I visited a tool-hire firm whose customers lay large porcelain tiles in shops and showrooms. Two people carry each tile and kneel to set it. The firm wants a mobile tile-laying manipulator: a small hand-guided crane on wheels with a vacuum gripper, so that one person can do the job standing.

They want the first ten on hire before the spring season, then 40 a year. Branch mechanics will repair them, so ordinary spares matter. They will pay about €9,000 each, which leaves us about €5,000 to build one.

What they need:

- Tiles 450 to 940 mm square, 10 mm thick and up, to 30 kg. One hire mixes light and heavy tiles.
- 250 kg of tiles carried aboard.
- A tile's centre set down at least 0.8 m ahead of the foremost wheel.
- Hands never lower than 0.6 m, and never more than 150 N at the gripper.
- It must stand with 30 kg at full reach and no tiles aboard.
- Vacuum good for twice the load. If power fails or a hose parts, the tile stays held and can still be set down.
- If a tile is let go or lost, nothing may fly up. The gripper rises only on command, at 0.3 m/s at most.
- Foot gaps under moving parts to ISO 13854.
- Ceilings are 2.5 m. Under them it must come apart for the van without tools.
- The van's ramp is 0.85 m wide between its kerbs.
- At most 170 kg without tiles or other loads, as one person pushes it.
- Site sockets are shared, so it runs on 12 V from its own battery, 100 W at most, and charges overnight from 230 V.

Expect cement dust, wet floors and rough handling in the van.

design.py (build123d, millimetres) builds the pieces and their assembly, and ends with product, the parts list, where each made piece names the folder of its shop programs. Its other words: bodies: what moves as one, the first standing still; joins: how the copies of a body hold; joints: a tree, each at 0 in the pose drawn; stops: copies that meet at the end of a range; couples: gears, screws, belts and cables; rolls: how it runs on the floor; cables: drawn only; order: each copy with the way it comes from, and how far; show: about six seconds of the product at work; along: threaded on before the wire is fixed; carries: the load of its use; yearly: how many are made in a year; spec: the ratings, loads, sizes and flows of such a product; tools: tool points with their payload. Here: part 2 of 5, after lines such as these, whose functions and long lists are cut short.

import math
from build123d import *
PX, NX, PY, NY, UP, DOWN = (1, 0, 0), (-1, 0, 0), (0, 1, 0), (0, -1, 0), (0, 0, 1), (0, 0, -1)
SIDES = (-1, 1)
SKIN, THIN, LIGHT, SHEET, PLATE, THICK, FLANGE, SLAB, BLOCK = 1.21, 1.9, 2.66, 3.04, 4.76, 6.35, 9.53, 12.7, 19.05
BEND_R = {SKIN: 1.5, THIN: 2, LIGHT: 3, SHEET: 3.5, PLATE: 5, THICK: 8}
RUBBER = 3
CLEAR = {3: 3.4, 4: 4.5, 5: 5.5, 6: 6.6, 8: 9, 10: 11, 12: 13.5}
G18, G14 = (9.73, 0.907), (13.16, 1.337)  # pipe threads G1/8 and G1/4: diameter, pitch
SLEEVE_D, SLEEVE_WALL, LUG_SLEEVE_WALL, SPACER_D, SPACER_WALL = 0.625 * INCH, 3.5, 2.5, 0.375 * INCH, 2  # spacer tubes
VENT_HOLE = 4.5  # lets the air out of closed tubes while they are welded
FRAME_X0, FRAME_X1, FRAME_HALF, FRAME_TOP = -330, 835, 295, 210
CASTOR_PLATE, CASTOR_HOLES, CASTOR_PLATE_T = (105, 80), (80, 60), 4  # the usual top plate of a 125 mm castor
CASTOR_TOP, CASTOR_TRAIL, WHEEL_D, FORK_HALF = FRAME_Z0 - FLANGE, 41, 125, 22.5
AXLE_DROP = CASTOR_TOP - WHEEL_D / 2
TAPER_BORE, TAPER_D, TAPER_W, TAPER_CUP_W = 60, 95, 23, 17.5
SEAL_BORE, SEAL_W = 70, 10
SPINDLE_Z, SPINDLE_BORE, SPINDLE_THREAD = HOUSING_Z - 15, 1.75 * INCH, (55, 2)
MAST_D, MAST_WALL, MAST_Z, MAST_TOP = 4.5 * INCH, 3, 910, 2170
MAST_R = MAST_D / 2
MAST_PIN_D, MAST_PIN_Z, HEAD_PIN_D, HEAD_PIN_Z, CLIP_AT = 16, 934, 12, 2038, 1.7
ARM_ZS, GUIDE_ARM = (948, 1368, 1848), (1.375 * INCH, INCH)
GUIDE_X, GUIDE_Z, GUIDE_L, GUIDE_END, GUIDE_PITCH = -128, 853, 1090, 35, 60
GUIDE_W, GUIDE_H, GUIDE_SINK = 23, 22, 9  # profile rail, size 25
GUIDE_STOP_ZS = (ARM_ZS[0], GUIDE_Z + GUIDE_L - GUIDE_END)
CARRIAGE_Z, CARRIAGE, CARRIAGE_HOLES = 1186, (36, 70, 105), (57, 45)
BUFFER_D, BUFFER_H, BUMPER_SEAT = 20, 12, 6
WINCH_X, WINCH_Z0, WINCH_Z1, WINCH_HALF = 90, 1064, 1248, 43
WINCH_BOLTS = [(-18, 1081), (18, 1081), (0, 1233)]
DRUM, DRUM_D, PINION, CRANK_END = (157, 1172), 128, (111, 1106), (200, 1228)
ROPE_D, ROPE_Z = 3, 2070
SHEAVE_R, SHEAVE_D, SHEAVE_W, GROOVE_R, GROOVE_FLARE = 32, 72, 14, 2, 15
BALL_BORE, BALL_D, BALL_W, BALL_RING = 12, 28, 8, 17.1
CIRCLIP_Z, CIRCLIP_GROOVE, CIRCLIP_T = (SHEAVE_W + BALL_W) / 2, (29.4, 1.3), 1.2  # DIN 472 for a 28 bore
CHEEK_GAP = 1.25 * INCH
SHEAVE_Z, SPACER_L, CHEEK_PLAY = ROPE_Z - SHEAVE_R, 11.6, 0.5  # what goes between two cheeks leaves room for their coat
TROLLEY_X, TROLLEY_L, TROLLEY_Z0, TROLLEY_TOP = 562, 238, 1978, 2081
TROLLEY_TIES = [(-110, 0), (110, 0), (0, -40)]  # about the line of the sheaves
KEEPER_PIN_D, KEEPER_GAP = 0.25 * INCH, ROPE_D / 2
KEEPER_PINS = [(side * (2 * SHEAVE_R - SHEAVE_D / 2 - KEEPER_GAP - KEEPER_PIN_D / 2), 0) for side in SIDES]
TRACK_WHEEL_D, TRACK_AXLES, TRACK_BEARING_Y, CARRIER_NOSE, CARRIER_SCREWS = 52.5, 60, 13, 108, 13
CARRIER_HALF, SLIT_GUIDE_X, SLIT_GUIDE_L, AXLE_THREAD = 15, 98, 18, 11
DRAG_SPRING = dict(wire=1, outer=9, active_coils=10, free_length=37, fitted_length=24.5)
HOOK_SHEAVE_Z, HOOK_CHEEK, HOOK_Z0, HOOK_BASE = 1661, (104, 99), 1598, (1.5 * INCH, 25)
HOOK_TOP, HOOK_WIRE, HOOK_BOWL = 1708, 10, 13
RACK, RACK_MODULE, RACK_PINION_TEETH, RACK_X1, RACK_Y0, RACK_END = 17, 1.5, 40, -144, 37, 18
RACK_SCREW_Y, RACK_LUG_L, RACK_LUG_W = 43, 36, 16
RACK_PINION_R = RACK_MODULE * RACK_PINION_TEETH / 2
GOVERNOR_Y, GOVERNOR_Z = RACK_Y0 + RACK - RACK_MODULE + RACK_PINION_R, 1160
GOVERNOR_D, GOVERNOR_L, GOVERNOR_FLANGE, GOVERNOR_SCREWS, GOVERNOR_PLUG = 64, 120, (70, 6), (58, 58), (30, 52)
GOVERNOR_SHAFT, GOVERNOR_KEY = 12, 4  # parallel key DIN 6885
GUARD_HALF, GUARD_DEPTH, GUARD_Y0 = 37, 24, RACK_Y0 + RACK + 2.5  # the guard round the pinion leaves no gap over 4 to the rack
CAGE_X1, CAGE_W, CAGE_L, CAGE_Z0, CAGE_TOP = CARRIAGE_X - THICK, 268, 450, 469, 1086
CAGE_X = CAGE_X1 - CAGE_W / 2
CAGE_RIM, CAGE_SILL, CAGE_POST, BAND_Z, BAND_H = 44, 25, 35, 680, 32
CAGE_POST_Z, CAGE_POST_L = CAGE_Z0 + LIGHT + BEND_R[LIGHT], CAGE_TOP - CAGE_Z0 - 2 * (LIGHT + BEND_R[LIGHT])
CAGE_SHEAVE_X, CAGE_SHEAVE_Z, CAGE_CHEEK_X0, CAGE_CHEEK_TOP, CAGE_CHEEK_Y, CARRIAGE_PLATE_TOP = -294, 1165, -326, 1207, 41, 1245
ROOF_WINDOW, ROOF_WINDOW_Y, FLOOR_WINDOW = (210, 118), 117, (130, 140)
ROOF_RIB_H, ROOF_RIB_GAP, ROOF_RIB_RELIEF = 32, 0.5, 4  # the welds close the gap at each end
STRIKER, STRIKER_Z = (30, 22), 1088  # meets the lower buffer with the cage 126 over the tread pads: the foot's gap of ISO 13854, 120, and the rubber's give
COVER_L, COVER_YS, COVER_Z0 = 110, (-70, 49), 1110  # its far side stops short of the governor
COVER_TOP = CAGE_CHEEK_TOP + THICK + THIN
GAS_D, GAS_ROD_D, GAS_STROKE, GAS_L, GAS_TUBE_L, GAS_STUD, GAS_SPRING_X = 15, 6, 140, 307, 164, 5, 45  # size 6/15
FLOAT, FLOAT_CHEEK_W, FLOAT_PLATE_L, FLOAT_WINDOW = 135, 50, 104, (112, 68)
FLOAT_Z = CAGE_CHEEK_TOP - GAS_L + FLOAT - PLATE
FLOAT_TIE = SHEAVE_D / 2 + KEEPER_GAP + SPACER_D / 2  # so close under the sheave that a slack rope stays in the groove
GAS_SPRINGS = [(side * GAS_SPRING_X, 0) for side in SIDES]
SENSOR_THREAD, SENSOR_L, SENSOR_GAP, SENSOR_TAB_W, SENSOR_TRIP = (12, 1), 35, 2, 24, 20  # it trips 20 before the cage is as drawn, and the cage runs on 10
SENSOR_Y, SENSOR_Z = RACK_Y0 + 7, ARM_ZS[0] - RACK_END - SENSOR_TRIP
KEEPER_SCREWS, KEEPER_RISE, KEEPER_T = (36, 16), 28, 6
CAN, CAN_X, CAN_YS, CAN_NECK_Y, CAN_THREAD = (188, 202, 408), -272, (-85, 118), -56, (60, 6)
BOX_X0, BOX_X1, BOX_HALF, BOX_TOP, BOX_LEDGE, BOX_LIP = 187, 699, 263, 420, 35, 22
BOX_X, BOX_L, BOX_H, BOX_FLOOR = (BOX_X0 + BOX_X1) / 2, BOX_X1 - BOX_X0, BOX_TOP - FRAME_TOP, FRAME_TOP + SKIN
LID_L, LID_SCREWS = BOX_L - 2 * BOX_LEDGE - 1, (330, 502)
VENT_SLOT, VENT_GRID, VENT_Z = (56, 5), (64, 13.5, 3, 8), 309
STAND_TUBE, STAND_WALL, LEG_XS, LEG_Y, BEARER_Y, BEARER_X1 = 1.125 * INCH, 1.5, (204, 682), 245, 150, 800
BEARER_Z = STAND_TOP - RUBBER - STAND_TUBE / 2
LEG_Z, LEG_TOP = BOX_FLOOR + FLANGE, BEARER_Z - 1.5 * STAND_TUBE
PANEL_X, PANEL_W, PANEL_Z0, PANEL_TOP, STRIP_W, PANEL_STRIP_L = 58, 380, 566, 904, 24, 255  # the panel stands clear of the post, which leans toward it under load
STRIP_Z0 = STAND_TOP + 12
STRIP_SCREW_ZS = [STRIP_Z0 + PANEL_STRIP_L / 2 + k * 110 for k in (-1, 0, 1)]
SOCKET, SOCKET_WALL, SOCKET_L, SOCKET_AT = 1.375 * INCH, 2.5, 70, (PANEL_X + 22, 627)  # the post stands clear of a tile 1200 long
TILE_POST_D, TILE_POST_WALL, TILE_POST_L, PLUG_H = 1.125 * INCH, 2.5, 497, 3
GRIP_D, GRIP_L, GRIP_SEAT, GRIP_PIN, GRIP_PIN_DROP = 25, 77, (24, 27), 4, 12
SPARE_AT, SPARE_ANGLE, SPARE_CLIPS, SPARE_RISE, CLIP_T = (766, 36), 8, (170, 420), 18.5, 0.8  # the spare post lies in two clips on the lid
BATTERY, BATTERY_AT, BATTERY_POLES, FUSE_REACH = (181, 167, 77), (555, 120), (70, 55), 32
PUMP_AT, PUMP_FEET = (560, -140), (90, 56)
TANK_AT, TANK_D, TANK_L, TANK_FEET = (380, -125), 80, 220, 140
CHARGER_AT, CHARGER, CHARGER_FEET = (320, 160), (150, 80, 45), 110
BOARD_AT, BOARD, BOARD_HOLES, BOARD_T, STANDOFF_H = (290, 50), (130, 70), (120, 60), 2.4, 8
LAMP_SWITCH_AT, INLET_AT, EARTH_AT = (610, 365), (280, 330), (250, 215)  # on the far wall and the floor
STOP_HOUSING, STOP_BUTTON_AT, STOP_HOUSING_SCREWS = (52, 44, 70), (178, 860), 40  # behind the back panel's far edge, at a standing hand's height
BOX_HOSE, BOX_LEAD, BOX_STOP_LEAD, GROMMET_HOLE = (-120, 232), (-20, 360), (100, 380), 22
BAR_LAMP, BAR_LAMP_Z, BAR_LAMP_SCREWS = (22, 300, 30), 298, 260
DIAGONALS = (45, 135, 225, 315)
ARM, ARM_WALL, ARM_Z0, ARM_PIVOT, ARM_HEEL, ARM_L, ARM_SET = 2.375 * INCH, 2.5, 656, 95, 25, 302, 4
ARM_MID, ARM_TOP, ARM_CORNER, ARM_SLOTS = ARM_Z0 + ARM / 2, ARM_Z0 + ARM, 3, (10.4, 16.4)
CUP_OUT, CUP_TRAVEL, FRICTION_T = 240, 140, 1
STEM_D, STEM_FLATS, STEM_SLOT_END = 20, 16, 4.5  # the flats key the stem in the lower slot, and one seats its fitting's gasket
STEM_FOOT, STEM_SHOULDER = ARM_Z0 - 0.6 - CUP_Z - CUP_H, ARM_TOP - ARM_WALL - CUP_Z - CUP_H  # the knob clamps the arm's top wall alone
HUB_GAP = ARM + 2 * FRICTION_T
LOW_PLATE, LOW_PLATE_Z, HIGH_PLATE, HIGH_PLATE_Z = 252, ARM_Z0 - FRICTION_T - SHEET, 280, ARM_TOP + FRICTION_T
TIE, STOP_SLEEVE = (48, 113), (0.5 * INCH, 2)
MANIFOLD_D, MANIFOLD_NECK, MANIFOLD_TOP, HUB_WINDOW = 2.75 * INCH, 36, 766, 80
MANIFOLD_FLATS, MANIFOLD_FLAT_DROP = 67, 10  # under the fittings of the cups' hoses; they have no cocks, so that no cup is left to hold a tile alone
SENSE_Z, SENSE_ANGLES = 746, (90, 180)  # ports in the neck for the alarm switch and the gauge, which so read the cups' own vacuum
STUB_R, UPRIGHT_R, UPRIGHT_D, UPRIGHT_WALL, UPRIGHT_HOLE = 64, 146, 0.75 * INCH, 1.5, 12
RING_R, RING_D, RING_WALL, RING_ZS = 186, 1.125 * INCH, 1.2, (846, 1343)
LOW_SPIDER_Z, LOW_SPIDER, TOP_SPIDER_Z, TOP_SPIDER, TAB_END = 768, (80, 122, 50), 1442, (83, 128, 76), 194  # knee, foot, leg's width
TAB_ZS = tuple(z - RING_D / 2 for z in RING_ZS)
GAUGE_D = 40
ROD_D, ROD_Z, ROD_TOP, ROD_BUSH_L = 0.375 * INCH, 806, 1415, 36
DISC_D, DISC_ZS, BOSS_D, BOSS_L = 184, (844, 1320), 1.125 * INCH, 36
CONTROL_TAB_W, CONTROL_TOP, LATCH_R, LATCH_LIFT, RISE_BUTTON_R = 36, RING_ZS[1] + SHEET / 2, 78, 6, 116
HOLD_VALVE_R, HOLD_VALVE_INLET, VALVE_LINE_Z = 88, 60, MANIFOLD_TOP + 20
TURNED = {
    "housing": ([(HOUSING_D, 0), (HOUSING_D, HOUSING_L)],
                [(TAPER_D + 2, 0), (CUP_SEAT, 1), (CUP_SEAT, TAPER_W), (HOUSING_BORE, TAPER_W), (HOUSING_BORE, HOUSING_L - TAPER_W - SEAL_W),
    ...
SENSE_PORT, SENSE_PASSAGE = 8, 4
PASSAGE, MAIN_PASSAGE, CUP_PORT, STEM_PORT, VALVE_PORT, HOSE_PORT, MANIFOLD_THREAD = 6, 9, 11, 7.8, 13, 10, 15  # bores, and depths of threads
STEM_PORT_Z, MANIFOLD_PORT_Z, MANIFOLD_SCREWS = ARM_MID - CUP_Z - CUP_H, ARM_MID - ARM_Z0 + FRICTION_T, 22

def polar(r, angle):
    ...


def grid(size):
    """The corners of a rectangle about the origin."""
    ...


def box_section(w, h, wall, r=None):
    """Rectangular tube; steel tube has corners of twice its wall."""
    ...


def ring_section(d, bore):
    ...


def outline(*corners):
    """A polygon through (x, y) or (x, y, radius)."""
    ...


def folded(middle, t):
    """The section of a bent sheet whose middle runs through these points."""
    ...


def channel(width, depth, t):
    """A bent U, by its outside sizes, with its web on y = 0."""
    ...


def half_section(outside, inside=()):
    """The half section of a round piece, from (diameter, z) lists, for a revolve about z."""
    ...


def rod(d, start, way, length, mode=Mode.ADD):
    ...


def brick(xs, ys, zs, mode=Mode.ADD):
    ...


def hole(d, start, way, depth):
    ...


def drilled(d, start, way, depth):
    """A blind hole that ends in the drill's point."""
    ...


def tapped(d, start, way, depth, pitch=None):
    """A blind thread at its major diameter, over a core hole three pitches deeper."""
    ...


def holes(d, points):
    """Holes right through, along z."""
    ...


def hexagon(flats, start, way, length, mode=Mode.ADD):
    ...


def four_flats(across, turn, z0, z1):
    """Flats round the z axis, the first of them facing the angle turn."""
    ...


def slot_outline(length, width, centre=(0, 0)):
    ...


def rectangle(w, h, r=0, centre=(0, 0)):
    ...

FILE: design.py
def make_drag_plunger():
    with BuildPart() as plunger:
        revolve(half_section(*TURNED["drag plunger"]), Axis.Z)
    return plunger.part


def make_drag_spring():
    with BuildPart() as spring:
        extrude(ring_section(DRAG_SPRING["outer"], DRAG_SPRING["outer"] - 2 * DRAG_SPRING["wire"]), DRAG_SPRING["fitted_length"])
    return spring.part


def make_slit_guide():
    with BuildPart() as guide:
        revolve(half_section(*TURNED["slit guide"]), Axis.Z)
    return guide.part


def make_track_wheel():
    with BuildPart() as wheel:
        revolve(half_section(*TURNED["track wheel"]), Axis.Z)
        hole(CIRCLIP_GROOVE[0], (0, 0, CIRCLIP_Z), UP, CIRCLIP_GROOVE[1])
    return wheel.part


def make_wheel_axle():
    length = TURNED["wheel axle"][0][-1][1]
    with BuildPart() as axle:
        revolve(half_section(*TURNED["wheel axle"]), Axis.Z)
        tapped(5, (0, 0, 0), UP, AXLE_THREAD)
        tapped(5, (0, 0, length), DOWN, AXLE_THREAD)
    return axle.part


def make_wheel_spacer():
    with BuildPart() as spacer:
        revolve(half_section(*TURNED["wheel spacer"]), Axis.Z)
    return spacer.part


def make_trolley_cheek():
    """About the line of the sheaves, with a hose hook at each end."""
    top, foot, end = TROLLEY_TOP - SHEAVE_Z, TROLLEY_Z0 - SHEAVE_Z, TROLLEY_L / 2
    right = [(end, foot, 12), (end, -24), (end + 27, -24, 5), (end + 27, -2, 2), (end + 20, -2, 2), (end + 20, -16), (end, -16), (end, top, 12)]
    with BuildPart() as cheek:
        extrude(outline(*right, *[(-c[0], *c[1:]) for c in right[::-1]]), SHEET)
        holes(8.5, [(side * 2 * SHEAVE_R, 0) for side in SIDES])
        holes(CLEAR[5], TROLLEY_TIES)
        holes(KEEPER_PIN_D + 0.1, KEEPER_PINS)
    return cheek.part


def make_trolley_bridge():
    """Joins the cheeks, and keeps the rope in its grooves."""
    with BuildPart() as bridge:
        extrude(rectangle(TROLLEY_L - 30, CHEEK_GAP), PLATE)
        holes(CLEAR[8], [(side * CARRIER_SCREWS, 0) for side in SIDES])
    return bridge.part


def make_keeper_pin():
    """Plug-welded in both cheeks, and dressed flush."""
    with BuildPart() as pin:
        rod(KEEPER_PIN_D, (0, 0, 0), UP, CHEEK_GAP + 2 * SHEET)
    return pin.part


def make_cheek_spacer():
    with BuildPart() as spacer:
        extrude(ring_section(SPACER_D, SPACER_D - 2 * SPACER_WALL), CHEEK_GAP - CHEEK_PLAY)
    return spacer.part


def make_sheave():
    flare, middle = math.radians(GROOVE_FLARE), SHEAVE_W / 2
    centre = SHEAVE_R - ROPE_D / 2 + GROOVE_R
    root, half = centre - GROOVE_R * math.sin(flare), GROOVE_R * math.cos(flare)
    mouth = half + (SHEAVE_D / 2 - root) * math.tan(flare)
    with BuildPart() as sheave:
        revolve(half_section(*TURNED["sheave"]), Axis.Z)
        hole(CIRCLIP_GROOVE[0], (0, 0, CIRCLIP_Z), UP, CIRCLIP_GROOVE[1])
        with BuildSketch(Plane.XZ):
            with BuildLine():
                ThreePointArc((root, middle - half), (centre - GROOVE_R, middle), (root, middle + half))
                Polyline((root, middle + half), (SHEAVE_D / 2, middle + mouth), (SHEAVE_D / 2, middle - mouth), (root, middle - half))
            make_face()
        revolve(axis=Axis.Z, mode=Mode.SUBTRACT)
    return sheave.part


def make_sheave_spacer():
    with BuildPart() as spacer:
        revolve(half_section(*TURNED["sheave spacer"]), Axis.Z)
    return spacer.part


def make_hook_cheek():
    """About the sheave's axis."""
    half, top, tab, foot = HOOK_CHEEK[0] / 2, HOOK_TOP - HOOK_SHEAVE_Z, HOOK_BASE[0] / 2, HOOK_Z0 - HOOK_SHEAVE_Z
    low = top - HOOK_CHEEK[1]
    with BuildPart() as cheek:
        extrude(outline((-half, top, 3), (-half, low, 6), (-tab, low), (-tab, foot), (tab, foot), (tab, low), (half, low, 6), (half, top, 3)), SHEET)
        holes(8.5, [(0, 0)])
    return cheek.part


def make_hook_base():
    with BuildPart() as base:
        extrude(rectangle(HOOK_BASE[0], CHEEK_GAP), HOOK_BASE[1])
        holes(12, [(0, 0)])
    return base.part


# ---- Counterweight cage

def tray(depth):
    """Four flanges, folded up round the cage's outline."""
    corner = LIGHT + BEND_R[LIGHT] + 1
    extrude(Plane.XZ * channel(CAGE_W, depth, LIGHT), CAGE_L / 2 - corner, both=True)
    extrude(Plane.YZ * channel(CAGE_L, depth, LIGHT), CAGE_W / 2 - corner, both=True)


def make_cage_roof():
    """Web on z = 0; it is fitted web up."""
    with BuildPart() as roof:
        tray(CAGE_RIM)
        for side in SIDES:
            extrude(rectangle(*ROOF_WINDOW, 20, (0, side * ROOF_WINDOW_Y)), LIGHT, mode=Mode.SUBTRACT)  # the open can is filled through one
        extrude(rectangle(*FLOAT_WINDOW, 6, (CAGE_SHEAVE_X - CAGE_X, 0)), LIGHT, mode=Mode.SUBTRACT)
    return roof.part


def make_roof_rib():
    """Under a cheek, from the roof's front flange to its rear one; its origin lies on its top edge, whose corners clear the bends."""
    half, relief = CAGE_W / 2 - LIGHT - ROOF_RIB_GAP, ROOF_RIB_RELIEF
    with BuildPart() as rib:
        extrude(outline((-half, -ROOF_RIB_H), (half, -ROOF_RIB_H), (half, -relief), (half - relief, 0), (relief - half, 0), (-half, -relief)), SHEET)
    return rib.part


def make_cage_floor():
    with BuildPart() as floor:
        tray(CAGE_SILL)
        extrude(rectangle(36, CAGE_L - 2 * CAGE_RIM, 8, (-88, 0)), LIGHT, mode=Mode.SUBTRACT)
        for y in CAN_YS:
            extrude(rectangle(*FLOOR_WINDOW, 24, (CAN_X - CAGE_X, y)), LIGHT, mode=Mode.SUBTRACT)
    return floor.part


def make_cage_post():
    with BuildPart() as post:
        extrude(folded([(CAGE_POST, LIGHT / 2), (LIGHT / 2, LIGHT / 2), (LIGHT / 2, CAGE_POST)], LIGHT), CAGE_POST_L)
    return post.part


def make_cage_band():
    """Round two sides, from their corner; the cans go in at the far side."""
    bend = LIGHT + BEND_R[LIGHT]
    with BuildPart() as band:
        extrude(folded([(CAGE_L - bend, LIGHT / 2), (LIGHT / 2, LIGHT / 2), (LIGHT / 2, CAGE_W - bend)], LIGHT), BAND_H / 2, both=True)
    return band.part


def make_corner_pad():
    with BuildPart() as pad:
        extrude(rectangle(38, 38, 5), RUBBER)
    return pad.part


def make_carriage_plate():
    """About the carriage's middle, y up, with an ear for the governor and a tab for the return sensor."""
    half, foot, top = CAGE_CHEEK_Y + 4, CAGE_TOP - CAGE_RIM + 6 - CARRIAGE_Z, CARRIAGE_PLATE_TOP - CARRIAGE_Z
    y, z, ear = GOVERNOR_Y, GOVERNOR_Z - CARRIAGE_Z, GOVERNOR_FLANGE[0] / 2 + 5
    near, far, tip = SENSOR_Y - SENSOR_TAB_W / 2, SENSOR_Y + SENSOR_TAB_W / 2, SENSOR_Z - SENSOR_TAB_W / 2 - CARRIAGE_Z
    with BuildPart() as plate:
        extrude(outline((-half, foot), (near, foot, 6), (near, tip, 8), (far, tip, 8), (far, z - ear), (y + ear, z - ear, 6), (y + ear, z + ear, 6), (half, z + ear), (half, top, 6), (-half, top, 6)), THICK)
        holes(CLEAR[8], grid(CARRIAGE_HOLES))
        holes(GOVERNOR_D + 0.4, [(y, z)])
        holes(5, [(y + a, z + b) for a, b in grid(GOVERNOR_SCREWS)])
        holes(SENSOR_THREAD[0], [(SENSOR_Y, SENSOR_Z - CARRIAGE_Z)])
    return plate.part


def make_pinion_guard():
    """A tray about the pinion's axis, open toward the rack at -x; its web lies on z = 0."""
    mouth, corner = GUARD_Y0 - GOVERNOR_Y, THIN + BEND_R[THIN] + 0.5
    with BuildPart() as guard:
        extrude(Plane.YZ.offset(mouth) * channel(2 * GUARD_HALF, GUARD_DEPTH, THIN), GUARD_HALF - corner - mouth)
        extrude(Plane.XZ * folded([(mouth, THIN / 2), (GUARD_HALF - THIN / 2, THIN / 2), (GUARD_HALF - THIN / 2, GUARD_DEPTH)], THIN), GUARD_HALF - corner, both=True)
        holes(13, [(0, 0)])  # round the head of the pinion's screw
    return guard.part


def make_striker():
    with BuildPart() as striker:
        extrude(rectangle(*STRIKER, 2, (0, STRIKER[1] / 2)), SLAB)
    return striker.part


def make_cage_cheek():
    """Carries the bridge, and sweeps up to brace the carriage plate; its origin lies on the roof, under the sheave."""
    x0, x1, top, peak = CAGE_CHEEK_X0 - CAGE_SHEAVE_X, CAGE_X1 - CAGE_SHEAVE_X, CAGE_CHEEK_TOP - CAGE_TOP, CARRIAGE_PLATE_TOP - 6 - CAGE_TOP
    with BuildPart() as cheek:
        extrude(outline((x0, 0), (x1 - 8, 0), (x1, 8), (x1, peak), (x1 - 8, peak, 3), (x1 - 18, top, 6), (x0, top)), SHEET)
    return cheek.part


def make_float_plate():
    """The float's foot, on which the gas springs push."""
    with BuildPart() as plate:
        extrude(rectangle(FLOAT_PLATE_L, CHEEK_GAP + 2 * SHEET, 6), PLATE)
        holes(5, GAS_SPRINGS)
    return plate.part


def make_float_cheek():
    """About the sheave's axis; its top edge is the float's stop."""
    high = CAGE_CHEEK_TOP - FLOAT_Z - PLATE
    with BuildPart() as cheek:
        extrude(rectangle(FLOAT_CHEEK_W, high, centre=(0, CAGE_CHEEK_TOP - high / 2 - CAGE_SHEAVE_Z)), SHEET)
        holes(8.5, [(0, 0)])
        holes(CLEAR[5], [(0, -FLOAT_TIE)])
    return cheek.part


def make_cage_bridge():
    """Lies across the cheeks, with an arm for each gas spring."""
    span, end, arm = CAGE_SHEAVE_X - CAGE_CHEEK_X0, FLOAT_PLATE_L / 2, 15
    right = [(span, -CAGE_CHEEK_Y - SHEET), (span, -arm, 4), (end, -arm, 6), (end, arm, 6), (span, arm, 4), (span, CAGE_CHEEK_Y + SHEET)]
    with BuildPart() as bridge:
        extrude(outline(*right, *[(-c[0], *c[1:]) for c in right[::-1]]), THICK)
        holes(10, [(side * SHEAVE_R, 0) for side in SIDES])
        holes(5, grid(KEEPER_SCREWS) + GAS_SPRINGS)
    return bridge.part


def make_block_cover():
    """Web on z = 0; it is fitted web up."""
    with BuildPart() as cover:
        extrude(Plane.YZ * Pos(-sum(COVER_YS) / 2, 0) * channel(COVER_YS[1] - COVER_YS[0], COVER_TOP - COVER_Z0, THIN), COVER_L / 2, both=True)
        holes(CLEAR[5], grid(KEEPER_SCREWS))
        holes(10, [(side * SHEAVE_R, 0) for side in SIDES])
    return cover.part


def cover_end():
    near, far, height = COVER_YS[0] + THIN, COVER_YS[1] - THIN, COVER_TOP - COVER_Z0 - THIN
    return outline((near, 0), (far, 0), (far, height, BEND_R[THIN]), (near, height, BEND_R[THIN]))


def make_cover_back():
    with BuildPart() as end:
        extrude(cover_end(), THIN)
    return end.part


def make_cover_front():
    with BuildPart() as end:
        extrude(cover_end(), THIN)
        brick((-CAGE_CHEEK_Y - SHEET - 1, 1 - CAGE_CHEEK_Y), (0, CAGE_CHEEK_TOP - COVER_Z0 + 1), (0, THIN), Mode.SUBTRACT)
        brick((CAGE_CHEEK_Y - 1, COVER_YS[1]), (0, COVER_TOP - COVER_Z0), (0, THIN), Mode.SUBTRACT)
    return end.part


def make_rope_keeper():
    with BuildPart() as keeper:
        extrude(rectangle(82, 34, 5), KEEPER_T)
        holes(CLEAR[5], grid(KEEPER_SCREWS))
        holes(9, [(side * SHEAVE_R, 0) for side in SIDES])
    return keeper.part


def make_keeper_spacer():
    with BuildPart() as spacer:
        extrude(ring_section(SPACER_D, SPACER_D - 2 * SPACER_WALL), KEEPER_RISE)
    return spacer.part


# ---- Box

def offsets(centre, pitch):
    """Two places, a pitch apart along y, in the box's own coordinates."""
    return [(centre[0] - BOX_X, centre[1] + side * pitch / 2) for side in SIDES]


STRAP_FEET = BATTERY[1] + 40
PLANT_SCREWS = [*[(PUMP_AT[0] - BOX_X + x, PUMP_AT[1] + y) for x, y in grid(PUMP_FEET)], *offsets(TANK_AT, TANK_FEET),
                *[(CHARGER_AT[0] - BOX_X + side * CHARGER_FEET / 2, CHARGER_AT[1]) for side in SIDES]]
LEG_POINTS = [(x, side * LEG_Y) for x in LEG_XS for side in SIDES]
BOARD_POINTS = [(BOARD_AT[0] + x, BOARD_AT[1] + y) for x, y in grid(BOARD_HOLES)]
SPARE_POINTS = [tuple(a - b for a, b in zip(SPARE_AT, polar(along, SPARE_ANGLE))) for along in SPARE_CLIPS]
CLINCH_HOLE, STANDOFF_HOLE = 6.4, 4.2


def make_box_body():
    """Floor and both side walls, each with a lip for the lid."""
    wall, lip = BOX_HALF - SKIN / 2, BOX_H - 1.5 * SKIN
    with BuildPart() as box:
        extrude(Plane.YZ * folded([(BOX_LIP - BOX_HALF, lip), (-wall, lip), (-wall, SKIN / 2), (wall, SKIN / 2), (wall, lip), (BOX_HALF - BOX_LIP, lip)], SKIN), BOX_L / 2, both=True)
        for side in SIDES:
            brick((side * (LID_L / 2 - 1), side * BOX_L), (-BOX_HALF, BOX_HALF), (BOX_H - 6, BOX_H), Mode.SUBTRACT)
        with BuildSketch(Plane.XZ):
            with Locations((0, VENT_Z - FRAME_TOP)), GridLocations(*VENT_GRID):
                SlotOverall(*VENT_SLOT)
        extrude(amount=BOX_HALF, both=True, mode=Mode.SUBTRACT)
        for d, points in ((CLEAR[8], [(x - BOX_X, y) for x, y in LEG_POINTS]), (CLEAR[5], [*PLANT_SCREWS, (EARTH_AT[0] - BOX_X, EARTH_AT[1])]),
                          (CLINCH_HOLE, offsets(BATTERY_AT, STRAP_FEET)), (STANDOFF_HOLE, [(x - BOX_X, y) for x, y in BOARD_POINTS])):
            for x, y in points:
                hole(d, (x, y, 0), UP, SKIN)
        for x, y in grid(LID_SCREWS):
            hole(CLINCH_HOLE, (x, y, BOX_H), DOWN, 3 * SKIN)
        hole(22.5, (LAMP_SWITCH_AT[0] - BOX_X, BOX_HALF, LAMP_SWITCH_AT[1] - FRAME_TOP), NY, SKIN)
        hole(20.5, (INLET_AT[0] - BOX_X, BOX_HALF, INLET_AT[1] - FRAME_TOP), NY, SKIN)
    return box.part


def box_end():
    """An end wall, its outside on x = 0, with a ledge that is notched for the stand's legs."""
    half, notch = BOX_HALF - SKIN, LEG_Y - STAND_TUBE / 2 - 1.5
    extrude(Plane.XZ * folded([(SKIN / 2, SKIN), (SKIN / 2, BOX_H - SKIN / 2), (BOX_LEDGE, BOX_H - SKIN / 2)], SKIN), half, both=True)
    for side in SIDES:
        brick((0, BOX_LEDGE), (side * notch, side * half), (BOX_H - 6, BOX_H), Mode.SUBTRACT)
        extrude(Plane.YZ * outline((side * half, SKIN), (side * half, SKIN + 3), (side * (half - 3), SKIN)), SKIN, mode=Mode.SUBTRACT)


def make_box_rear():
    with BuildPart() as end:
        box_end()
        for d, (y, z) in ((GROMMET_HOLE, BOX_HOSE), (20.5, BOX_LEAD), (GROMMET_HOLE, BOX_STOP_LEAD)):
            hole(d, (0, y, z - FRAME_TOP), PX, SKIN)
    return end.part


def make_box_front():
    with BuildPart() as end:
        box_end()
        for side in SIDES:
            hole(CLEAR[5], (0, side * BAR_LAMP_SCREWS / 2, BAR_LAMP_Z - FRAME_TOP), PX, SKIN)
        hole(10, (0, 0, BAR_LAMP_Z - FRAME_TOP), PX, SKIN)
    return end.part


def make_box_lid():
    """Its top face on z = 0; it is fitted with the stiffening flanges down."""
    with BuildPart() as lid:
        extrude(Plane.XZ * channel(LID_L, 14, SKIN), BOX_HALF - BOX_LIP - 3, both=True)
        extrude(rectangle(LID_L - 14, 2 * BOX_HALF, 3), SKIN)
        holes(CLEAR[5], grid(LID_SCREWS))
        holes(CLINCH_HOLE, [(x - BOX_X, -y) for x, y in SPARE_POINTS])
    return lid.part


def make_battery_holder():
    """A hat over the battery, with a tab down each of its other sides."""
    half, top = BATTERY[1] / 2 + 2 + THIN / 2, BATTERY[2] + THIN / 2
    with BuildPart() as holder:
        extrude(Plane.YZ * folded([(-STRAP_FEET / 2 - 10, THIN / 2), (-half, THIN / 2), (-half, top), (half, top), (half, THIN / 2), (STRAP_FEET / 2 + 10, THIN / 2)], THIN), 15, both=True)
        extrude(Plane((0, 0, BATTERY[2] + THIN), x_dir=PX, z_dir=PY) * channel(BATTERY[0] + 4 + 2 * THIN, 22, THIN), 15, both=True)
        holes(CLEAR[5], [(0, side * STRAP_FEET / 2) for side in SIDES])
    return holder.part


def make_control_board():
    with BuildPart() as board:
        extrude(rectangle(*BOARD), BOARD_T)
        holes(3.2, grid(BOARD_HOLES))
    return board.part


# ---- Tile stand

def stand_section():
    return box_section(STAND_TUBE, STAND_TUBE, STAND_WALL)


def make_stand_leg():
    with BuildPart() as leg:
        extrude(stand_section(), LEG_TOP - LEG_Z)
    return leg.part


def make_leg_foot():
    with BuildPart() as foot:
        extrude(rectangle(STAND_TUBE, STAND_TUBE, 2 * STAND_WALL), FLANGE)
        holes(8, [(0, 0)])
    return foot.part


def make_cross_bearer():
    with BuildPart() as bearer:
        extrude(stand_section(), 2 * LEG_Y + STAND_TUBE + 10)
    return bearer.part


def make_long_bearer():
    with BuildPart() as bearer:
        extrude(stand_section(), BEARER_X1 - PANEL_X)
    return bearer.part


def make_side_arm():
    with BuildPart() as arm:
        extrude(stand_section(), SOCKET_AT[1] - SOCKET / 2 - BEARER_Y - STAND_TUBE / 2)
        hole(VENT_HOLE, (0, STAND_TUBE / 2, 60), NY, STAND_WALL)
    return arm.part


def make_post_socket():
    with BuildPart() as socket:
        extrude(box_section(SOCKET, SOCKET, SOCKET_WALL), SOCKET_L)
    return socket.part


def make_socket_foot():
    with BuildPart() as foot:
        extrude(rectangle(SOCKET, SOCKET, 2 * SOCKET_WALL), THIN)
        holes(8, [(0, 0)])  # drains it
    return foot.part

def make_back_panel():
    """Notched over the long bearers, which are welded to the posts behind it."""
    height, notch = PANEL_TOP - PANEL_Z0, BEARER_Z + STAND_TUBE / 2 + 1 - PANEL_Z0
    with BuildPart() as panel:
        extrude(rectangle(PANEL_W, height, 8), THIN)
        for side in SIDES:
            extrude(rectangle(STAND_TUBE + 2, 2 * notch, 0, (side * BEARER_Y, -height / 2)), THIN, mode=Mode.SUBTRACT)
        holes(4, [(side * BEARER_Y, z - PANEL_Z0 - height / 2) for side in SIDES for z in STRIP_SCREW_ZS])
        holes(CLEAR[5], [(STOP_BUTTON_AT[0], STOP_BUTTON_AT[1] + side * STOP_HOUSING_SCREWS / 2 - PANEL_Z0 - height / 2) for side in SIDES])
    return panel.part


def make_panel_post():
    with BuildPart() as post:
        extrude(stand_section(), PANEL_TOP - PANEL_Z0 - THIN)
        for z in STRIP_SCREW_ZS:
            hole(6, (STAND_TUBE / 2, 0, z - PANEL_Z0), NX, STAND_WALL)  # clear the tips of the strip's screws
    return post.part


def make_post_cap():
    with BuildPart() as cap:
        extrude(rectangle(STAND_TUBE, STAND_TUBE, 2 * STAND_WALL), THIN)
    return cap.part


def make_bearer_strip():
    with BuildPart() as strip:
        extrude(rectangle(BEARER_X1 - PANEL_X - 10, STRIP_W - 2, 3), RUBBER)
    return strip.part


def make_panel_strip():
    with BuildPart() as strip:
        extrude(rectangle(STRIP_W + 6, PANEL_STRIP_L, 3), RUBBER)
        holes(7, [(0, z - STRIP_Z0 - PANEL_STRIP_L / 2) for z in STRIP_SCREW_ZS])
    return strip.part


def make_tile_post():
    with BuildPart() as post:
        extrude(ring_section(TILE_POST_D, TILE_POST_D - 2 * TILE_POST_WALL), TILE_POST_L)
        hole(GRIP_SEAT[0], (0, 0, TILE_POST_L), DOWN, GRIP_SEAT[1])
        hole(GRIP_PIN, (0, -TILE_POST_D / 2, TILE_POST_L - GRIP_PIN_DROP), PY, TILE_POST_D)
    return post.part


def make_post_grip():
    with BuildPart() as grip:
        revolve(half_section(*TURNED["post grip"]), Axis.Z)
        hole(GRIP_PIN, (0, -GRIP_D / 2, 25 - GRIP_PIN_DROP), PY, GRIP_D)
    return grip.part


# ---- Gripper

def spider(sizes, drop):
    """A plate whose middle plane is z = 0, with four legs that slope to flat tabs at z = drop."""
    knee, foot, width = sizes
    root = knee - 6
    corners = [(Rot(Z=angle) * Pos(root, side * width / 2)).position for angle in DIAGONALS for side in SIDES]
    extrude(outline(*[(c.X, c.Y) for c in corners]), LIGHT / 2, both=True)
    leg = Plane.XZ * folded([(root, 0), (knee, 0), (foot, drop), (TAB_END, drop)], LIGHT)
    for angle in DIAGONALS:
        extrude(Rot(Z=angle) * leg, width / 2, both=True)


TOP_DROP, LOW_RISE = TAB_ZS[1] - TOP_SPIDER_Z, TAB_ZS[0] - LOW_SPIDER_Z - LIGHT
TOP_LEG = Vector(TOP_SPIDER[1] - TOP_SPIDER[0], 0, TOP_DROP)
GAUGE_PLACE = Rot(Z=DIAGONALS[2]) * Location(Plane(Vector(TOP_SPIDER[0], 0, 0) + TOP_LEG * 0.45, x_dir=PY, z_dir=TOP_LEG.cross(Vector(PY))))


def make_top_spider():
    with BuildPart() as top:
        spider(TOP_SPIDER, TOP_DROP)
        holes(CLEAR[10], [(0, 0)])
        holes(UPRIGHT_HOLE, [polar(UPRIGHT_R, angle) for angle in DIAGONALS])
        with Locations(GAUGE_PLACE):
            Cylinder(GAUGE_D / 2 + 0.3, 2 * LIGHT, mode=Mode.SUBTRACT)
    return top.part


def make_low_spider():
    with BuildPart() as low:
        spider(LOW_SPIDER, LOW_RISE)
        holes(HUB_WINDOW, [(0, 0)])
        holes(UPRIGHT_HOLE, [polar(UPRIGHT_R, angle) for angle in DIAGONALS])
    return low.part


def make_upright():
    with BuildPart() as upright:
        extrude(ring_section(UPRIGHT_D, UPRIGHT_D - 2 * UPRIGHT_WALL), TAB_ZS[1] - LIGHT - TAB_ZS[0])
    return upright.part


def make_ring_half():
    with BuildPart() as half:
        revolve(Plane.XZ * Pos(RING_R, 0) * ring_section(RING_D, RING_D - 2 * RING_WALL), Axis.Z, 180)
    return half.part


def make_control_tab():
    """Inside the upper ring, about its axis: it holds the valve's latch and the rise button."""
    inside, half, tip = RING_R - RING_D / 2, CONTROL_TAB_W / 2, LATCH_R - 16
    with BuildPart() as tab:
        extrude(outline((tip, -half, 12), (RING_R, -half), (RING_R, half), (tip, half, 12)), SHEET)
        rod(2 * inside, (0, 0, 0), UP, SHEET, Mode.INTERSECT)
        holes(12.5, [(LATCH_R, 0)])
        holes(16.4, [(RISE_BUTTON_R, 0)])
    return tab.part


def make_hub_stub():
    with BuildPart() as stub:
        extrude(ring_section(UPRIGHT_D, UPRIGHT_D - 2 * UPRIGHT_WALL), LOW_SPIDER_Z - HIGH_PLATE_Z - SHEET)
    return stub.part


PIVOTS = [polar(ARM_PIVOT, angle) for angle in DIAGONALS]
TIES = [*grid((2 * TIE[0], 2 * TIE[1])), *grid((2 * TIE[1], 2 * TIE[0]))]
HUB_SPACERS = [polar(TIE[1], angle + 45) for angle in DIAGONALS]


def make_high_plate():
    with BuildPart() as plate:
        extrude(rectangle(HIGH_PLATE, HIGH_PLATE, 50), SHEET)
        holes(HUB_WINDOW, [(0, 0)])
        holes(VENT_HOLE, [polar(STUB_R, angle) for angle in DIAGONALS])
        holes(8.3, PIVOTS)
        holes(CLEAR[8], [*TIES, *HUB_SPACERS, (HOLD_VALVE_R, 0)])
    return plate.part


def make_low_plate():
    with BuildPart() as plate:
        extrude(rectangle(LOW_PLATE, LOW_PLATE, 28), SHEET)
        holes(8.3, PIVOTS)
        holes(CLEAR[8], TIES + HUB_SPACERS)
        holes(CLEAR[6], [(side * MANIFOLD_SCREWS, 0) for side in SIDES])
    return plate.part


def make_hub_spacer():
    with BuildPart() as spacer:
        extrude(ring_section(SLEEVE_D, SLEEVE_D - 2 * SLEEVE_WALL), HUB_GAP)
    return spacer.part


def make_stop_sleeve():
    with BuildPart() as sleeve:
        extrude(ring_section(STOP_SLEEVE[0], STOP_SLEEVE[0] - 2 * STOP_SLEEVE[1]), HUB_GAP)
    return sleeve.part


def make_manifold():
    """One passage down from the grip valve, four out to the cups, and two to the alarm switch and the gauge."""
    top, d = MANIFOLD_TOP - ARM_Z0 + FRICTION_T, MANIFOLD_FLATS
    with BuildPart() as manifold:
        revolve(half_section(*TURNED["manifold"]), Axis.Z)
        four_flats(MANIFOLD_FLATS, DIAGONALS[0], MANIFOLD_PORT_Z - MANIFOLD_FLAT_DROP, HUB_GAP)
        tapped(G14[0], (0, 0, top), DOWN, VALVE_PORT, G14[1])
        drilled(MAIN_PASSAGE, (0, 0, top), DOWN, top - MANIFOLD_PORT_Z + 6)
        for angle in DIAGONALS:
            mouth, way = (*polar(d / 2, angle), MANIFOLD_PORT_Z), (*polar(-1, angle), 0)
            hole(PASSAGE, mouth, way, d / 2)
            tapped(G18[0], mouth, way, HOSE_PORT, G18[1])
        for angle in SENSE_ANGLES:
            mouth, way = (*polar(MANIFOLD_NECK / 2, angle), top - MANIFOLD_TOP + SENSE_Z), (*polar(-1, angle), 0)
            hole(SENSE_PASSAGE, mouth, way, MANIFOLD_NECK / 2)
            tapped(G18[0], mouth, way, SENSE_PORT, G18[1])
        for side in SIDES:
            tapped(6, (side * MANIFOLD_SCREWS, 0, 0), UP, MANIFOLD_THREAD)
    return manifold.part


def make_cup_arm():
    """Along x from its pivot, slotted above and below for the cup's stem."""
    middle = (CUP_OUT - CUP_TRAVEL / 2, 0)
    with BuildPart() as arm:
        extrude(Plane.YZ.offset(-ARM_HEEL) * box_section(ARM, ARM, ARM_WALL, ARM_CORNER), ARM_L)
        holes(8.3, [(0, 0)])
        hole(STOP_SLEEVE[0] + 0.1, (0, 0, -ARM / 2), UP, ARM_WALL)
        for width, beyond, side in zip(ARM_SLOTS, (0, STEM_SLOT_END), (1, -1)):
            extrude(slot_outline(CUP_TRAVEL + width + 2 * beyond, width, middle), side * ARM, mode=Mode.SUBTRACT)
    return arm.part


def make_arm_sleeve():
    """Glued through the arm's bottom wall, so that the pivot bolt cannot crush the arm."""
    with BuildPart() as sleeve:
        extrude(ring_section(STOP_SLEEVE[0], STOP_SLEEVE[0] - 2 * STOP_SLEEVE[1]), ARM - ARM_WALL)
    return sleeve.part


def make_arm_cap():
    with BuildPart() as cap:
        extrude(rectangle(ARM, ARM, ARM_CORNER), SHEET)
    return cap.part


def make_cup_stem():
    """The cup screws into its foot, and the hose's fitting into a flat; fitting and hose go into the arm with it, through the lower slot."""
    with BuildPart() as stem:
        revolve(half_section(*TURNED["cup stem"]), Axis.Z)
        four_flats(STEM_FLATS, 0, STEM_FOOT, STEM_SHOULDER)
        tapped(G14[0], (0, 0, 0), UP, CUP_PORT, G14[1])
        drilled(PASSAGE, (0, 0, 0), UP, STEM_PORT_Z + 6)
        hole(5, (-STEM_FLATS / 2, 0, STEM_PORT_Z), PX, STEM_PORT)
    return stem.part


def make_valve_rod():
    with BuildPart() as spindle:
        rod(ROD_D, (0, 0, 0), UP, ROD_TOP - ROD_Z)
    return spindle.part


def make_rod_bush():
    """The lifting eye's nut, and the top bearing of the valve rod."""
    with BuildPart() as bush:
        revolve(half_section(*TURNED["rod bush"]), Axis.Z)
    return bush.part


def make_handwheel_disc():
    with BuildPart() as disc:
        extrude(ring_section(DISC_D, 10.5), SHEET)
        holes(6.6, [(LATCH_R, 0)])  # takes the latch's pin at grip
    return disc.part


def make_handwheel_boss():
    with BuildPart() as boss:
        revolve(half_section(*TURNED["handwheel boss"]), Axis.Z)
        hole(6, (0, -BOSS_D / 2, BOSS_L - 10), PY, BOSS_D / 2)
    return boss.part


# ---- Standard parts

def make_screw(kind, d, length):
    """ISO 4762 cap, ISO 7380 button or ISO 4017 hexagon head."""
    with BuildPart() as screw:
        revolve(half_section([(d - 1.2, -length), (d, 0.6 - length), (d, 0)]), Axis.Z)
        if kind == "hexagon":
            hexagon({8: 13, 10: 16, 12: 18}[d], (0, 0, 0), UP, {8: 5.3, 10: 6.4, 12: 7.5}[d])
        elif kind == "cap":
            head = {3: 5.5, 4: 7, 5: 8.5, 6: 10, 8: 13, 10: 16}[d]
            revolve(half_section([(head, 0), (head, 0.9 * d), (0.9 * head, d)]), Axis.Z)
            hexagon({3: 2.5, 4: 3, 5: 4, 6: 5, 8: 6, 10: 8}[d], (0, 0, d), DOWN, 0.55 * d, Mode.SUBTRACT)
        else:
            head, high = {5: 9.5, 6: 10.5, 8: 14}[d], 0.55 * d
            revolve(half_section([(head, 0), (head, 0.15 * high), (0.9 * head, 0.4 * high), (0.7 * head, 0.75 * high), (0.45 * head, high)]), Axis.Z)
            hexagon({5: 3, 6: 4, 8: 5}[d] - 0.2, (0, 0, high), DOWN, 0.6 * high, Mode.SUBTRACT)
    return screw.part


def make_sunk_screw(d, length):
    """ISO 10642; its flat top lies on z = 0."""
    with BuildPart() as screw:
        revolve(half_section([(d - 1, -length), (d, 0.5 - length), (d, -0.62 * d), (2.24 * d, 0)]), Axis.Z)
        hexagon(2.5, (0, 0, 0), DOWN, 0.4 * d, Mode.SUBTRACT)
    return screw.part


def make_lock_nut(d):
    """ISO 7040."""
    flats, high, insert = {5: (8, 4.7, 6.2), 6: (10, 5.2, 7), 8: (13, 6.8, 9.2), 10: (16, 8.4, 11.4), 12: (18, 10.8, 14.4)}[d]
    with BuildPart() as nut:
        hexagon(flats, (0, 0, 0), UP, high)
        revolve(half_section([(0.94 * flats, high), (0.8 * flats, insert)]), Axis.Z)
        holes(d, [(0, 0)])
    return nut.part


def make_ring(bore, d, high):
    """A washer, a bearing's ring, a round nut or a standoff."""
    with BuildPart() as ring:
        extrude(ring_section(d, bore), high)
    return ring.part


def make_thin_nut(d, flats, high):
    with BuildPart() as nut:
        hexagon(flats, (0, 0, 0), UP, high)
        holes(d, [(0, 0)])
    return nut.part


def make_circlip():
    with BuildPart() as clip:
        extrude(ring_section(CIRCLIP_GROOVE[0] - 0.02, 24.6), CIRCLIP_T)
        brick((0, BALL_D), (-2.5, 2.5), (0, CIRCLIP_T), Mode.SUBTRACT)
    return clip.part


def make_clinch_nut():
    with BuildPart() as nut:
        revolve(half_section([(CLINCH_HOLE, -0.9), (CLINCH_HOLE, 0), (8.7, 0), (8.7, 2)], [(5, -0.9), (5, 2)]), Axis.Z)
    return nut.part


def make_grommet(panel, panel_hole=GROMMET_HOLE, bore=14):
    lip = panel_hole + 4
    with BuildPart() as grommet:
        revolve(half_section([(lip - 2.5, -2), (lip - 2.5, 0), (panel_hole, 0), (panel_hole, panel), (lip, panel), (lip, panel + 2)], [(bore, -2), (bore, panel + 2)]), Axis.Z)
    return grommet.part


def make_tube_plug():
    ribs = TILE_POST_D - 2 * TILE_POST_WALL + 0.8
    with BuildPart() as plug:
        revolve(half_section([(TILE_POST_D - 3, -PLUG_H), (TILE_POST_D, -1.5), (TILE_POST_D, 0), (ribs, 0), (ribs, 10), (ribs - 2, 12)], [(0, -PLUG_H), (0, 0), (17, 0), (17, 12)]), Axis.Z)
    return plug.part


def make_taper_cone():
    with BuildPart() as cone:
        revolve(half_section([(72, 0), (80, TAPER_W)], [(TAPER_BORE, 0), (TAPER_BORE, TAPER_W)]), Axis.Z)
    return cone.part


def make_taper_cup():
    with BuildPart() as cup:
        revolve(half_section([(TAPER_D, 0), (TAPER_D, TAPER_CUP_W)], [(72.06, 0), (72.06 + 8 * TAPER_CUP_W / TAPER_W, TAPER_CUP_W)]), Axis.Z)
    return cup.part


def make_shaft_seal():
    with BuildPart() as seal:
        revolve(half_section([(TAPER_D, 0), (TAPER_D, SEAL_W)], [(90, 0), (90, 7), (76, 7), (76, 2), (SEAL_BORE, 2), (SEAL_BORE, 4), (73, SEAL_W)]), Axis.Z)
    return seal.part


def make_spindle_nut():
    """KM 11, self-locking."""
    with BuildPart() as nut:
        revolve(half_section([(75, 0), (75, 8), (67, 11)], [(SPINDLE_THREAD[0], 0), (SPINDLE_THREAD[0], 11)]), Axis.Z)
        with PolarLocations(37.5, 4):
            Box(6, 7, 30, mode=Mode.SUBTRACT)
    return nut.part


# ---- Bought units

def make_castor_plate():
    with BuildPart() as plate:
        extrude(rectangle(*CASTOR_PLATE, 8), -CASTOR_PLATE_T)
        rod(72, (0, 0, -CASTOR_PLATE_T), DOWN, 11 - CASTOR_PLATE_T)
        holes(CLEAR[8], grid(CASTOR_HOLES))
        holes(20.1, [(0, 0)])
    return plate.part


def make_castor_seal():
    """Closes the swivel's race."""
    with BuildPart() as seal:
        revolve(half_section([(78, -10.8), (78, -8), (76, -6)], [(72, -10.8), (72, -6)]), Axis.Z)
    return seal.part


def make_castor_fork(pedal=False):
    half = FORK_HALF
    with BuildPart() as fork:
        rod(20, (0, 0, -2), DOWN, 9)
        rod(70, (0, 0, -11), DOWN, 6)
        brick((-22, 52), (-half, half), (-11, -17))
        leg = outline((-24, -17), (52, -17), (CASTOR_TRAIL + 15, -AXLE_DROP - 15, 13), (CASTOR_TRAIL - 8, -AXLE_DROP - 15, 13))
        for y in (3 - half, half):
            extrude(Plane.XZ.offset(-y) * leg, 3)
        rod(12, (CASTOR_TRAIL, -half, -AXLE_DROP), PY, 2 * half)
        for side in SIDES:
            hexagon(13, (CASTOR_TRAIL, side * half, -AXLE_DROP), (0, side, 0), 3.5)
        if pedal:
            extrude(Plane.XZ * outline((52, -11), (92, -11), (106, -17), (109, -48), (103, -48), (97, -30), (78, -19), (52, -17)), half, both=True)
            for y in (3 - half, half):
                extrude(Plane.XZ.offset(-y) * outline((50, -16), (78, -16), (99, -30), (99, -36), (52, -36)), 3)
    return fork.part


def make_wheel_hub():
    with BuildPart() as hub:
        revolve(half_section([(30, -19.3), (36, -10), (78, -10), (86, -18), (96, -18), (96, 18), (86, 18), (78, 10), (36, 10), (30, 19.3)], [(12.1, -19.3), (12.1, 19.3)]), Axis.Z)
    return hub.part


def make_tyre():
    with BuildPart() as tyre:
        revolve(Plane.XZ * outline((48, -18), (WHEEL_D / 2, -18, 8), (WHEEL_D / 2, 18, 8), (48, 18)), Axis.Z)
    return tyre.part


def make_hitch_pin(d, grip, handle):
    """Its head bears on z = 0, and its ring lies against the tube; the clip's hole lies just beyond the grip."""
    aside, head = (handle + d) / 2, max(18, handle / 2)
    with BuildPart() as pin:
        revolve(half_section([(d - 4, -grip - 16), (d - 0.2, -grip - 12), (d - 0.2, 0), (d + 9, 0), (d + 9, head - 4), (d + 3, head)]), Axis.Z)
        hole(3.2, (-d, 0, -grip - CLIP_AT), PX, 2 * d)
        with Locations(Location(Plane((-aside, 0, math.sqrt(((grip + handle) / 2 + 1.7) ** 2 - aside ** 2) - grip / 2), z_dir=PY))):
            Torus(handle / 2, 1.5)
    return pin.part


def make_r_clip(d):
    """The straight leg lies along x, through the pin."""
    far, over = d / 2 + 40, d / 2 + 1.4
    with BuildPart() as clip:
        with BuildLine():
            Line((-d / 2 - 12, 0), (far, 0))
            CenterArc((far, 8), 8, -90, 200)
            turn = (far + polar(8, 110)[0], 8 + polar(8, 110)[1])
            bend = Spline(turn, (d, over), tangents=((*polar(1, 200), 0), NX))
            Line(bend @ 1, (-d / 2 - 8, over))
        with BuildSketch(Plane.YZ.offset(-d / 2 - 12)):
            Circle(1.5)
        sweep()
    return clip.part


def make_guide_rail():
    """Its foot on x = 0, its top toward -x."""
    half = GUIDE_W / 2
    flank = [(0, half), (-6, half), (-9, half - 3), (-13, half - 3), (-16, half), (-GUIDE_H + 2, half), (-GUIDE_H, half - 2)]
    with BuildPart() as rail:
        extrude(outline(*flank, *[(x, -y) for x, y in flank[::-1]]), GUIDE_L)
        for z in range(GUIDE_END, GUIDE_L, GUIDE_PITCH):
            hole(7, (0, 0, z), NX, GUIDE_H)
            if GUIDE_Z + z not in GUIDE_STOP_ZS:
                hole(11, (-GUIDE_H, 0, z), PX, GUIDE_SINK)
    return rail.part


def carriage_section(inset):
    high, half, slot = CARRIAGE[0] - inset, CARRIAGE[1] / 2 - inset, GUIDE_W / 2 + 0.05
    flank = [(-high, half), (-high + 14, half), (-high + 18, 24), (-5.5, 24), (-5.5, slot), (-6, slot), (-9, slot - 3), (-13, slot - 3), (-16, slot), (-GUIDE_H - 0.05, slot)]
    return outline(*flank, *[(x, -y) for x, y in flank[::-1]])


def make_carriage():
    with BuildPart() as carriage:
        extrude(carriage_section(0), CARRIAGE[2] / 2 - 7, both=True)
        extrude(carriage_section(1), CARRIAGE[2] / 2, both=True)  # end caps and wipers
        hexagon(8, (8 - CARRIAGE[0], -22, -CARRIAGE[2] / 2), DOWN, 4)  # grease nipple
        rod(6, (8 - CARRIAGE[0], -22, -CARRIAGE[2] / 2), DOWN, 11)
        for y, z in grid(CARRIAGE_HOLES):
            hole(8, (-CARRIAGE[0], y, z), PX, 18)
        for y, z in grid((48, 56)):  # screws of the side seals
            rod(7, (-11, y, z), (0, y, 0), 1.5)
            hexagon(2.5, (-11, y, z), (0, y, 0), 1.5, Mode.SUBTRACT)
    return carriage.part


RACK_L, RACK_HOLES = ARM_ZS[-1] - ARM_ZS[0] + 2 * RACK_END, [(0, RACK_SCREW_Y - RACK_Y0, z - ARM_ZS[0] + RACK_END) for z in ARM_ZS]
PINION_SEAT, PINION_W = CAGE_X1 - RACK_X1 + RACK, RACK - 1  # along the governor's axis, from its flange


def make_rack():
    """Its screwed face lies on x = 0, and its teeth point to +y."""
    with BuildPart() as rack:
        brick((-RACK, 0), (0, RACK), (0, RACK_L))
        for mouth in RACK_HOLES:
            hole(5, mouth, NX, RACK)
    return rack.part


def make_rack_pinion():
    """To the root of its teeth, on the governor's axis."""
    with BuildPart() as pinion:
        rod(2 * (RACK_PINION_R - 1.25 * RACK_MODULE), (0, 0, PINION_SEAT), DOWN, PINION_W)
        holes(GOVERNOR_SHAFT + 0.02, [(0, 0)])
        brick((0, GOVERNOR_SHAFT / 2 + 1.8), (-GOVERNOR_KEY / 2, GOVERNOR_KEY / 2), (PINION_SEAT, PINION_SEAT - PINION_W), Mode.SUBTRACT)
    return pinion.part


def make_governor_case():
    """Its flange bears on z = 0, and its socket points to +x."""
    side, t = GOVERNOR_FLANGE
    with BuildPart() as case:
        revolve(half_section([(GOVERNOR_D - 1, -4), (GOVERNOR_D, -3.5), (GOVERNOR_D, GOVERNOR_L - 3), (GOVERNOR_D - 6, GOVERNOR_L)],
                             [(17.1, -4), (17.1, 20), (30.1, 20), (30.1, 30), (0, 30), (0, GOVERNOR_L)]), Axis.Z)
        extrude(rectangle(side, side, 5), t)
        hole(17.1, (0, 0, 0), UP, t)
        holes(CLEAR[5], grid(GOVERNOR_SCREWS))
        rod(15, (GOVERNOR_D / 2 - 2, 0, GOVERNOR_PLUG[0]), PX, GOVERNOR_PLUG[1] - GOVERNOR_D / 2 + 2)
    return case.part


def make_governor_shaft():
    end = PINION_SEAT - PINION_W + 0.3
    with BuildPart() as shaft:
        revolve(half_section([(GOVERNOR_SHAFT - 1, end), (GOVERNOR_SHAFT, end + 0.5), (GOVERNOR_SHAFT, PINION_SEAT), (17, PINION_SEAT), (17, 20.05), (30, 20.05), (30, 29.95)]), Axis.Z)
        brick((3.5, GOVERNOR_SHAFT / 2 + 1.5), (-GOVERNOR_KEY / 2, GOVERNOR_KEY / 2), (end + 2, PINION_SEAT - 2))
        hole(5, (0, 0, end), UP, 12)
    return shaft.part


def make_gas_tube():
    """It hangs from z = 0, rod down."""
    chamber = GAS_STROKE + 11
    with BuildPart() as tube:
        revolve(half_section([(GAS_D - 2, -GAS_TUBE_L), (GAS_D, 1 - GAS_TUBE_L), (GAS_D, -2), (GAS_D - 4, 0), (5, 0), (5, GAS_STUD)],
                             [(GAS_ROD_D + 0.06, -GAS_TUBE_L), (GAS_ROD_D + 0.06, -chamber), (GAS_D - 2, -chamber), (GAS_D - 2, -4), (0, -4), (0, GAS_STUD)]), Axis.Z)
    return tube.part


def make_gas_rod():
    """It stands on z = 0, with its piston at the top."""
    piston = GAS_L - GAS_STROKE - 11
    with BuildPart() as plunger:
        revolve(half_section([(5, -GAS_STUD), (5, 0), (GAS_ROD_D, 0), (GAS_ROD_D, piston), (GAS_D - 2.06, piston), (GAS_D - 2.06, piston + 6)]), Axis.Z)
    return plunger.part


def make_return_sensor():
    """Its face lies on z = 0."""
    with BuildPart() as sensor:
        revolve(half_section([(SENSOR_THREAD[0] - 1, 0), (SENSOR_THREAD[0], 0.5), (SENSOR_THREAD[0], SENSOR_L - 5), (9, SENSOR_L - 5), (8, SENSOR_L)]), Axis.Z)
    return sensor.part


def make_buffer(stud):
    with BuildPart() as buffer:
        revolve(half_section([(6, -stud), (6, 0), (BUFFER_D, 0), (BUFFER_D, BUFFER_H)]), Axis.Z)
    return buffer.part


def make_bumper():
    """Rubber, bonded round a steel bush; the screw's head lies inside it."""
    with BuildPart() as bumper:
        revolve(half_section([(BUFFER_D, 0), (BUFFER_D, BUFFER_H)], [(6.4, 0), (6.4, BUMPER_SEAT), (11, BUMPER_SEAT), (11, BUFFER_H)]), Axis.Z)
    return bumper.part


def make_winch_frame():
    """About the drum's axis, which lies along y."""
    foot, z0, z1 = WINCH_X - DRUM[0], WINCH_Z0 - DRUM[1], WINCH_Z1 - DRUM[1]
    pinion = (PINION[0] - DRUM[0], PINION[1] - DRUM[1])
    cheek = outline((foot, z0), (-6, z0, 6), (2, -30), (16, 18, 16), (foot, 18))
    with BuildPart() as frame:
        brick((foot, foot + 3), (-WINCH_HALF, WINCH_HALF), (z0, z1))
        for y in (3 - WINCH_HALF, WINCH_HALF):
            extrude(Plane.XZ.offset(-y) * cheek, 3)
        rod(12, (0, -WINCH_HALF, 0), PY, 2 * WINCH_HALF)
        hexagon(16, (0, -WINCH_HALF, 0), NY, 1.5)
        extrude(Plane.XZ.offset(WINCH_HALF) * Pos(-9, -48) * Rot(Z=84) * slot_outline(64, 7), 1.5)  # pressed rib
        extrude(Plane.XZ.offset(-WINCH_HALF) * outline((-14, z0), (26, z0 + 2, 2), (28, z0 + 8, 2), (2, z0 + 20), (-14, z0 + 14)), 12)  # pawl lever
        hole(14.1, (pinion[0], -WINCH_HALF, pinion[1]), PY, 2 * WINCH_HALF)
        for y, z in WINCH_BOLTS:
            hole(CLEAR[10], (foot, y, z - DRUM[1]), PX, 3)
    return frame.part


def make_winch_drum():
    """The far flange is the large gear."""
    d, half = DRUM_D - 2, WINCH_HALF - 3.2
    with BuildPart() as drum:
        revolve(half_section([(30, -half), (34, 3 - half), (d - 12, 3 - half), (d - 8, 1 - half), (d, 1 - half), (d, 5 - half), (70, 6 - half), (70, half - 14), (d, half - 14), (d, half - 4), (30, half - 4), (30, half)],
                             [(12.1, -half), (12.1, half)]), Axis.Z)
        for angle in (20, 110, 200, 290):
            hole(14, (*polar(44, angle), -half), UP, 7)
        for angle in (322, 345):
            hole(5, (*polar(48, angle), -half), UP, 7)
    return drum.part


def make_wound_strap():
    with BuildPart() as strap:
        extrude(ring_section(100, 70), 26, both=True)
    return strap.part


CRANK_R = math.dist(PINION, CRANK_END)


def make_winch_crank():
    """Pinion shaft along z, arm along x."""
    gear = math.dist(DRUM, PINION) - (DRUM_D - 2) / 2 - 0.5
    with BuildPart() as crank:
        rod(14, (0, 0, -WINCH_HALF - 1.7), UP, 2 * WINCH_HALF + 36)
        rod(26, (0, 0, -WINCH_HALF - 0.2), DOWN, 1.5)
        rod(2 * gear, (0, 0, WINCH_HALF - 17), UP, 10)
        rod(34, (0, 0, WINCH_HALF + 0.2), UP, 22)  # load-pressure brake
        extrude(Plane.XY.offset(WINCH_HALF + 24) * slot_outline(CRANK_R + 26, 26, (CRANK_R / 2, 0)), 6)
    return crank.part


def make_crank_grip():
    with BuildPart() as grip:
        revolve(half_section([(20, 0), (26, 6), (28, 50), (26, 86), (20, 90)]), Axis.Z)
    return grip.part


def make_strap_hook():
    """About the bolt that it is parked on."""
    with BuildPart() as hook:
        extrude(outline((-15, -16, 13), (15, -16, 13), (15, 30), (9, 62, 7), (-9, 62, 7), (-15, 30)), 4, both=True)
        extrude(Rot(Z=90) * slot_outline(40, 16, (12.06, 0)), 4, both=True, mode=Mode.SUBTRACT)
        holes(9, [(0, 51)])
    return hook.part


def make_work_lamp():
    """It shines along z; the pivot screws go into its sides."""
    with BuildPart() as lamp:
        extrude(Plane.XY.offset(-6) * rectangle(104, MAST_D, 8, (15, 0)), 28)
        with Locations((15, 0, -10)), GridLocations(0, 12, 1, 8):
            Box(84, 3, 8)  # cooling fins
        for side in SIDES:
            tapped(6, (0, side * MAST_R, 0), (0, -side, 0), 12)
    return lamp.part


def make_lamp_lens():
    with BuildPart() as lens:
        extrude(Plane.XY.offset(22) * rectangle(100, MAST_D - 4, 7, (15, 0)), 6)
    return lens.part


def make_bar_lamp():
    """Its back on x = 0."""
    with BuildPart() as lamp:
        extrude(Plane.YZ * rectangle(BAR_LAMP[1], BAR_LAMP[2], 4), BAR_LAMP[0] - 6)
        for side in SIDES:
            tapped(5, (0, side * BAR_LAMP_SCREWS / 2, 0), PX, 10)
    return lamp.part


def make_bar_lens():
    with BuildPart() as lens:
        extrude(Plane.YZ.offset(BAR_LAMP[0] - 6) * rectangle(BAR_LAMP[1] - 8, BAR_LAMP[2] - 4, 4), 6)
    return lens.part
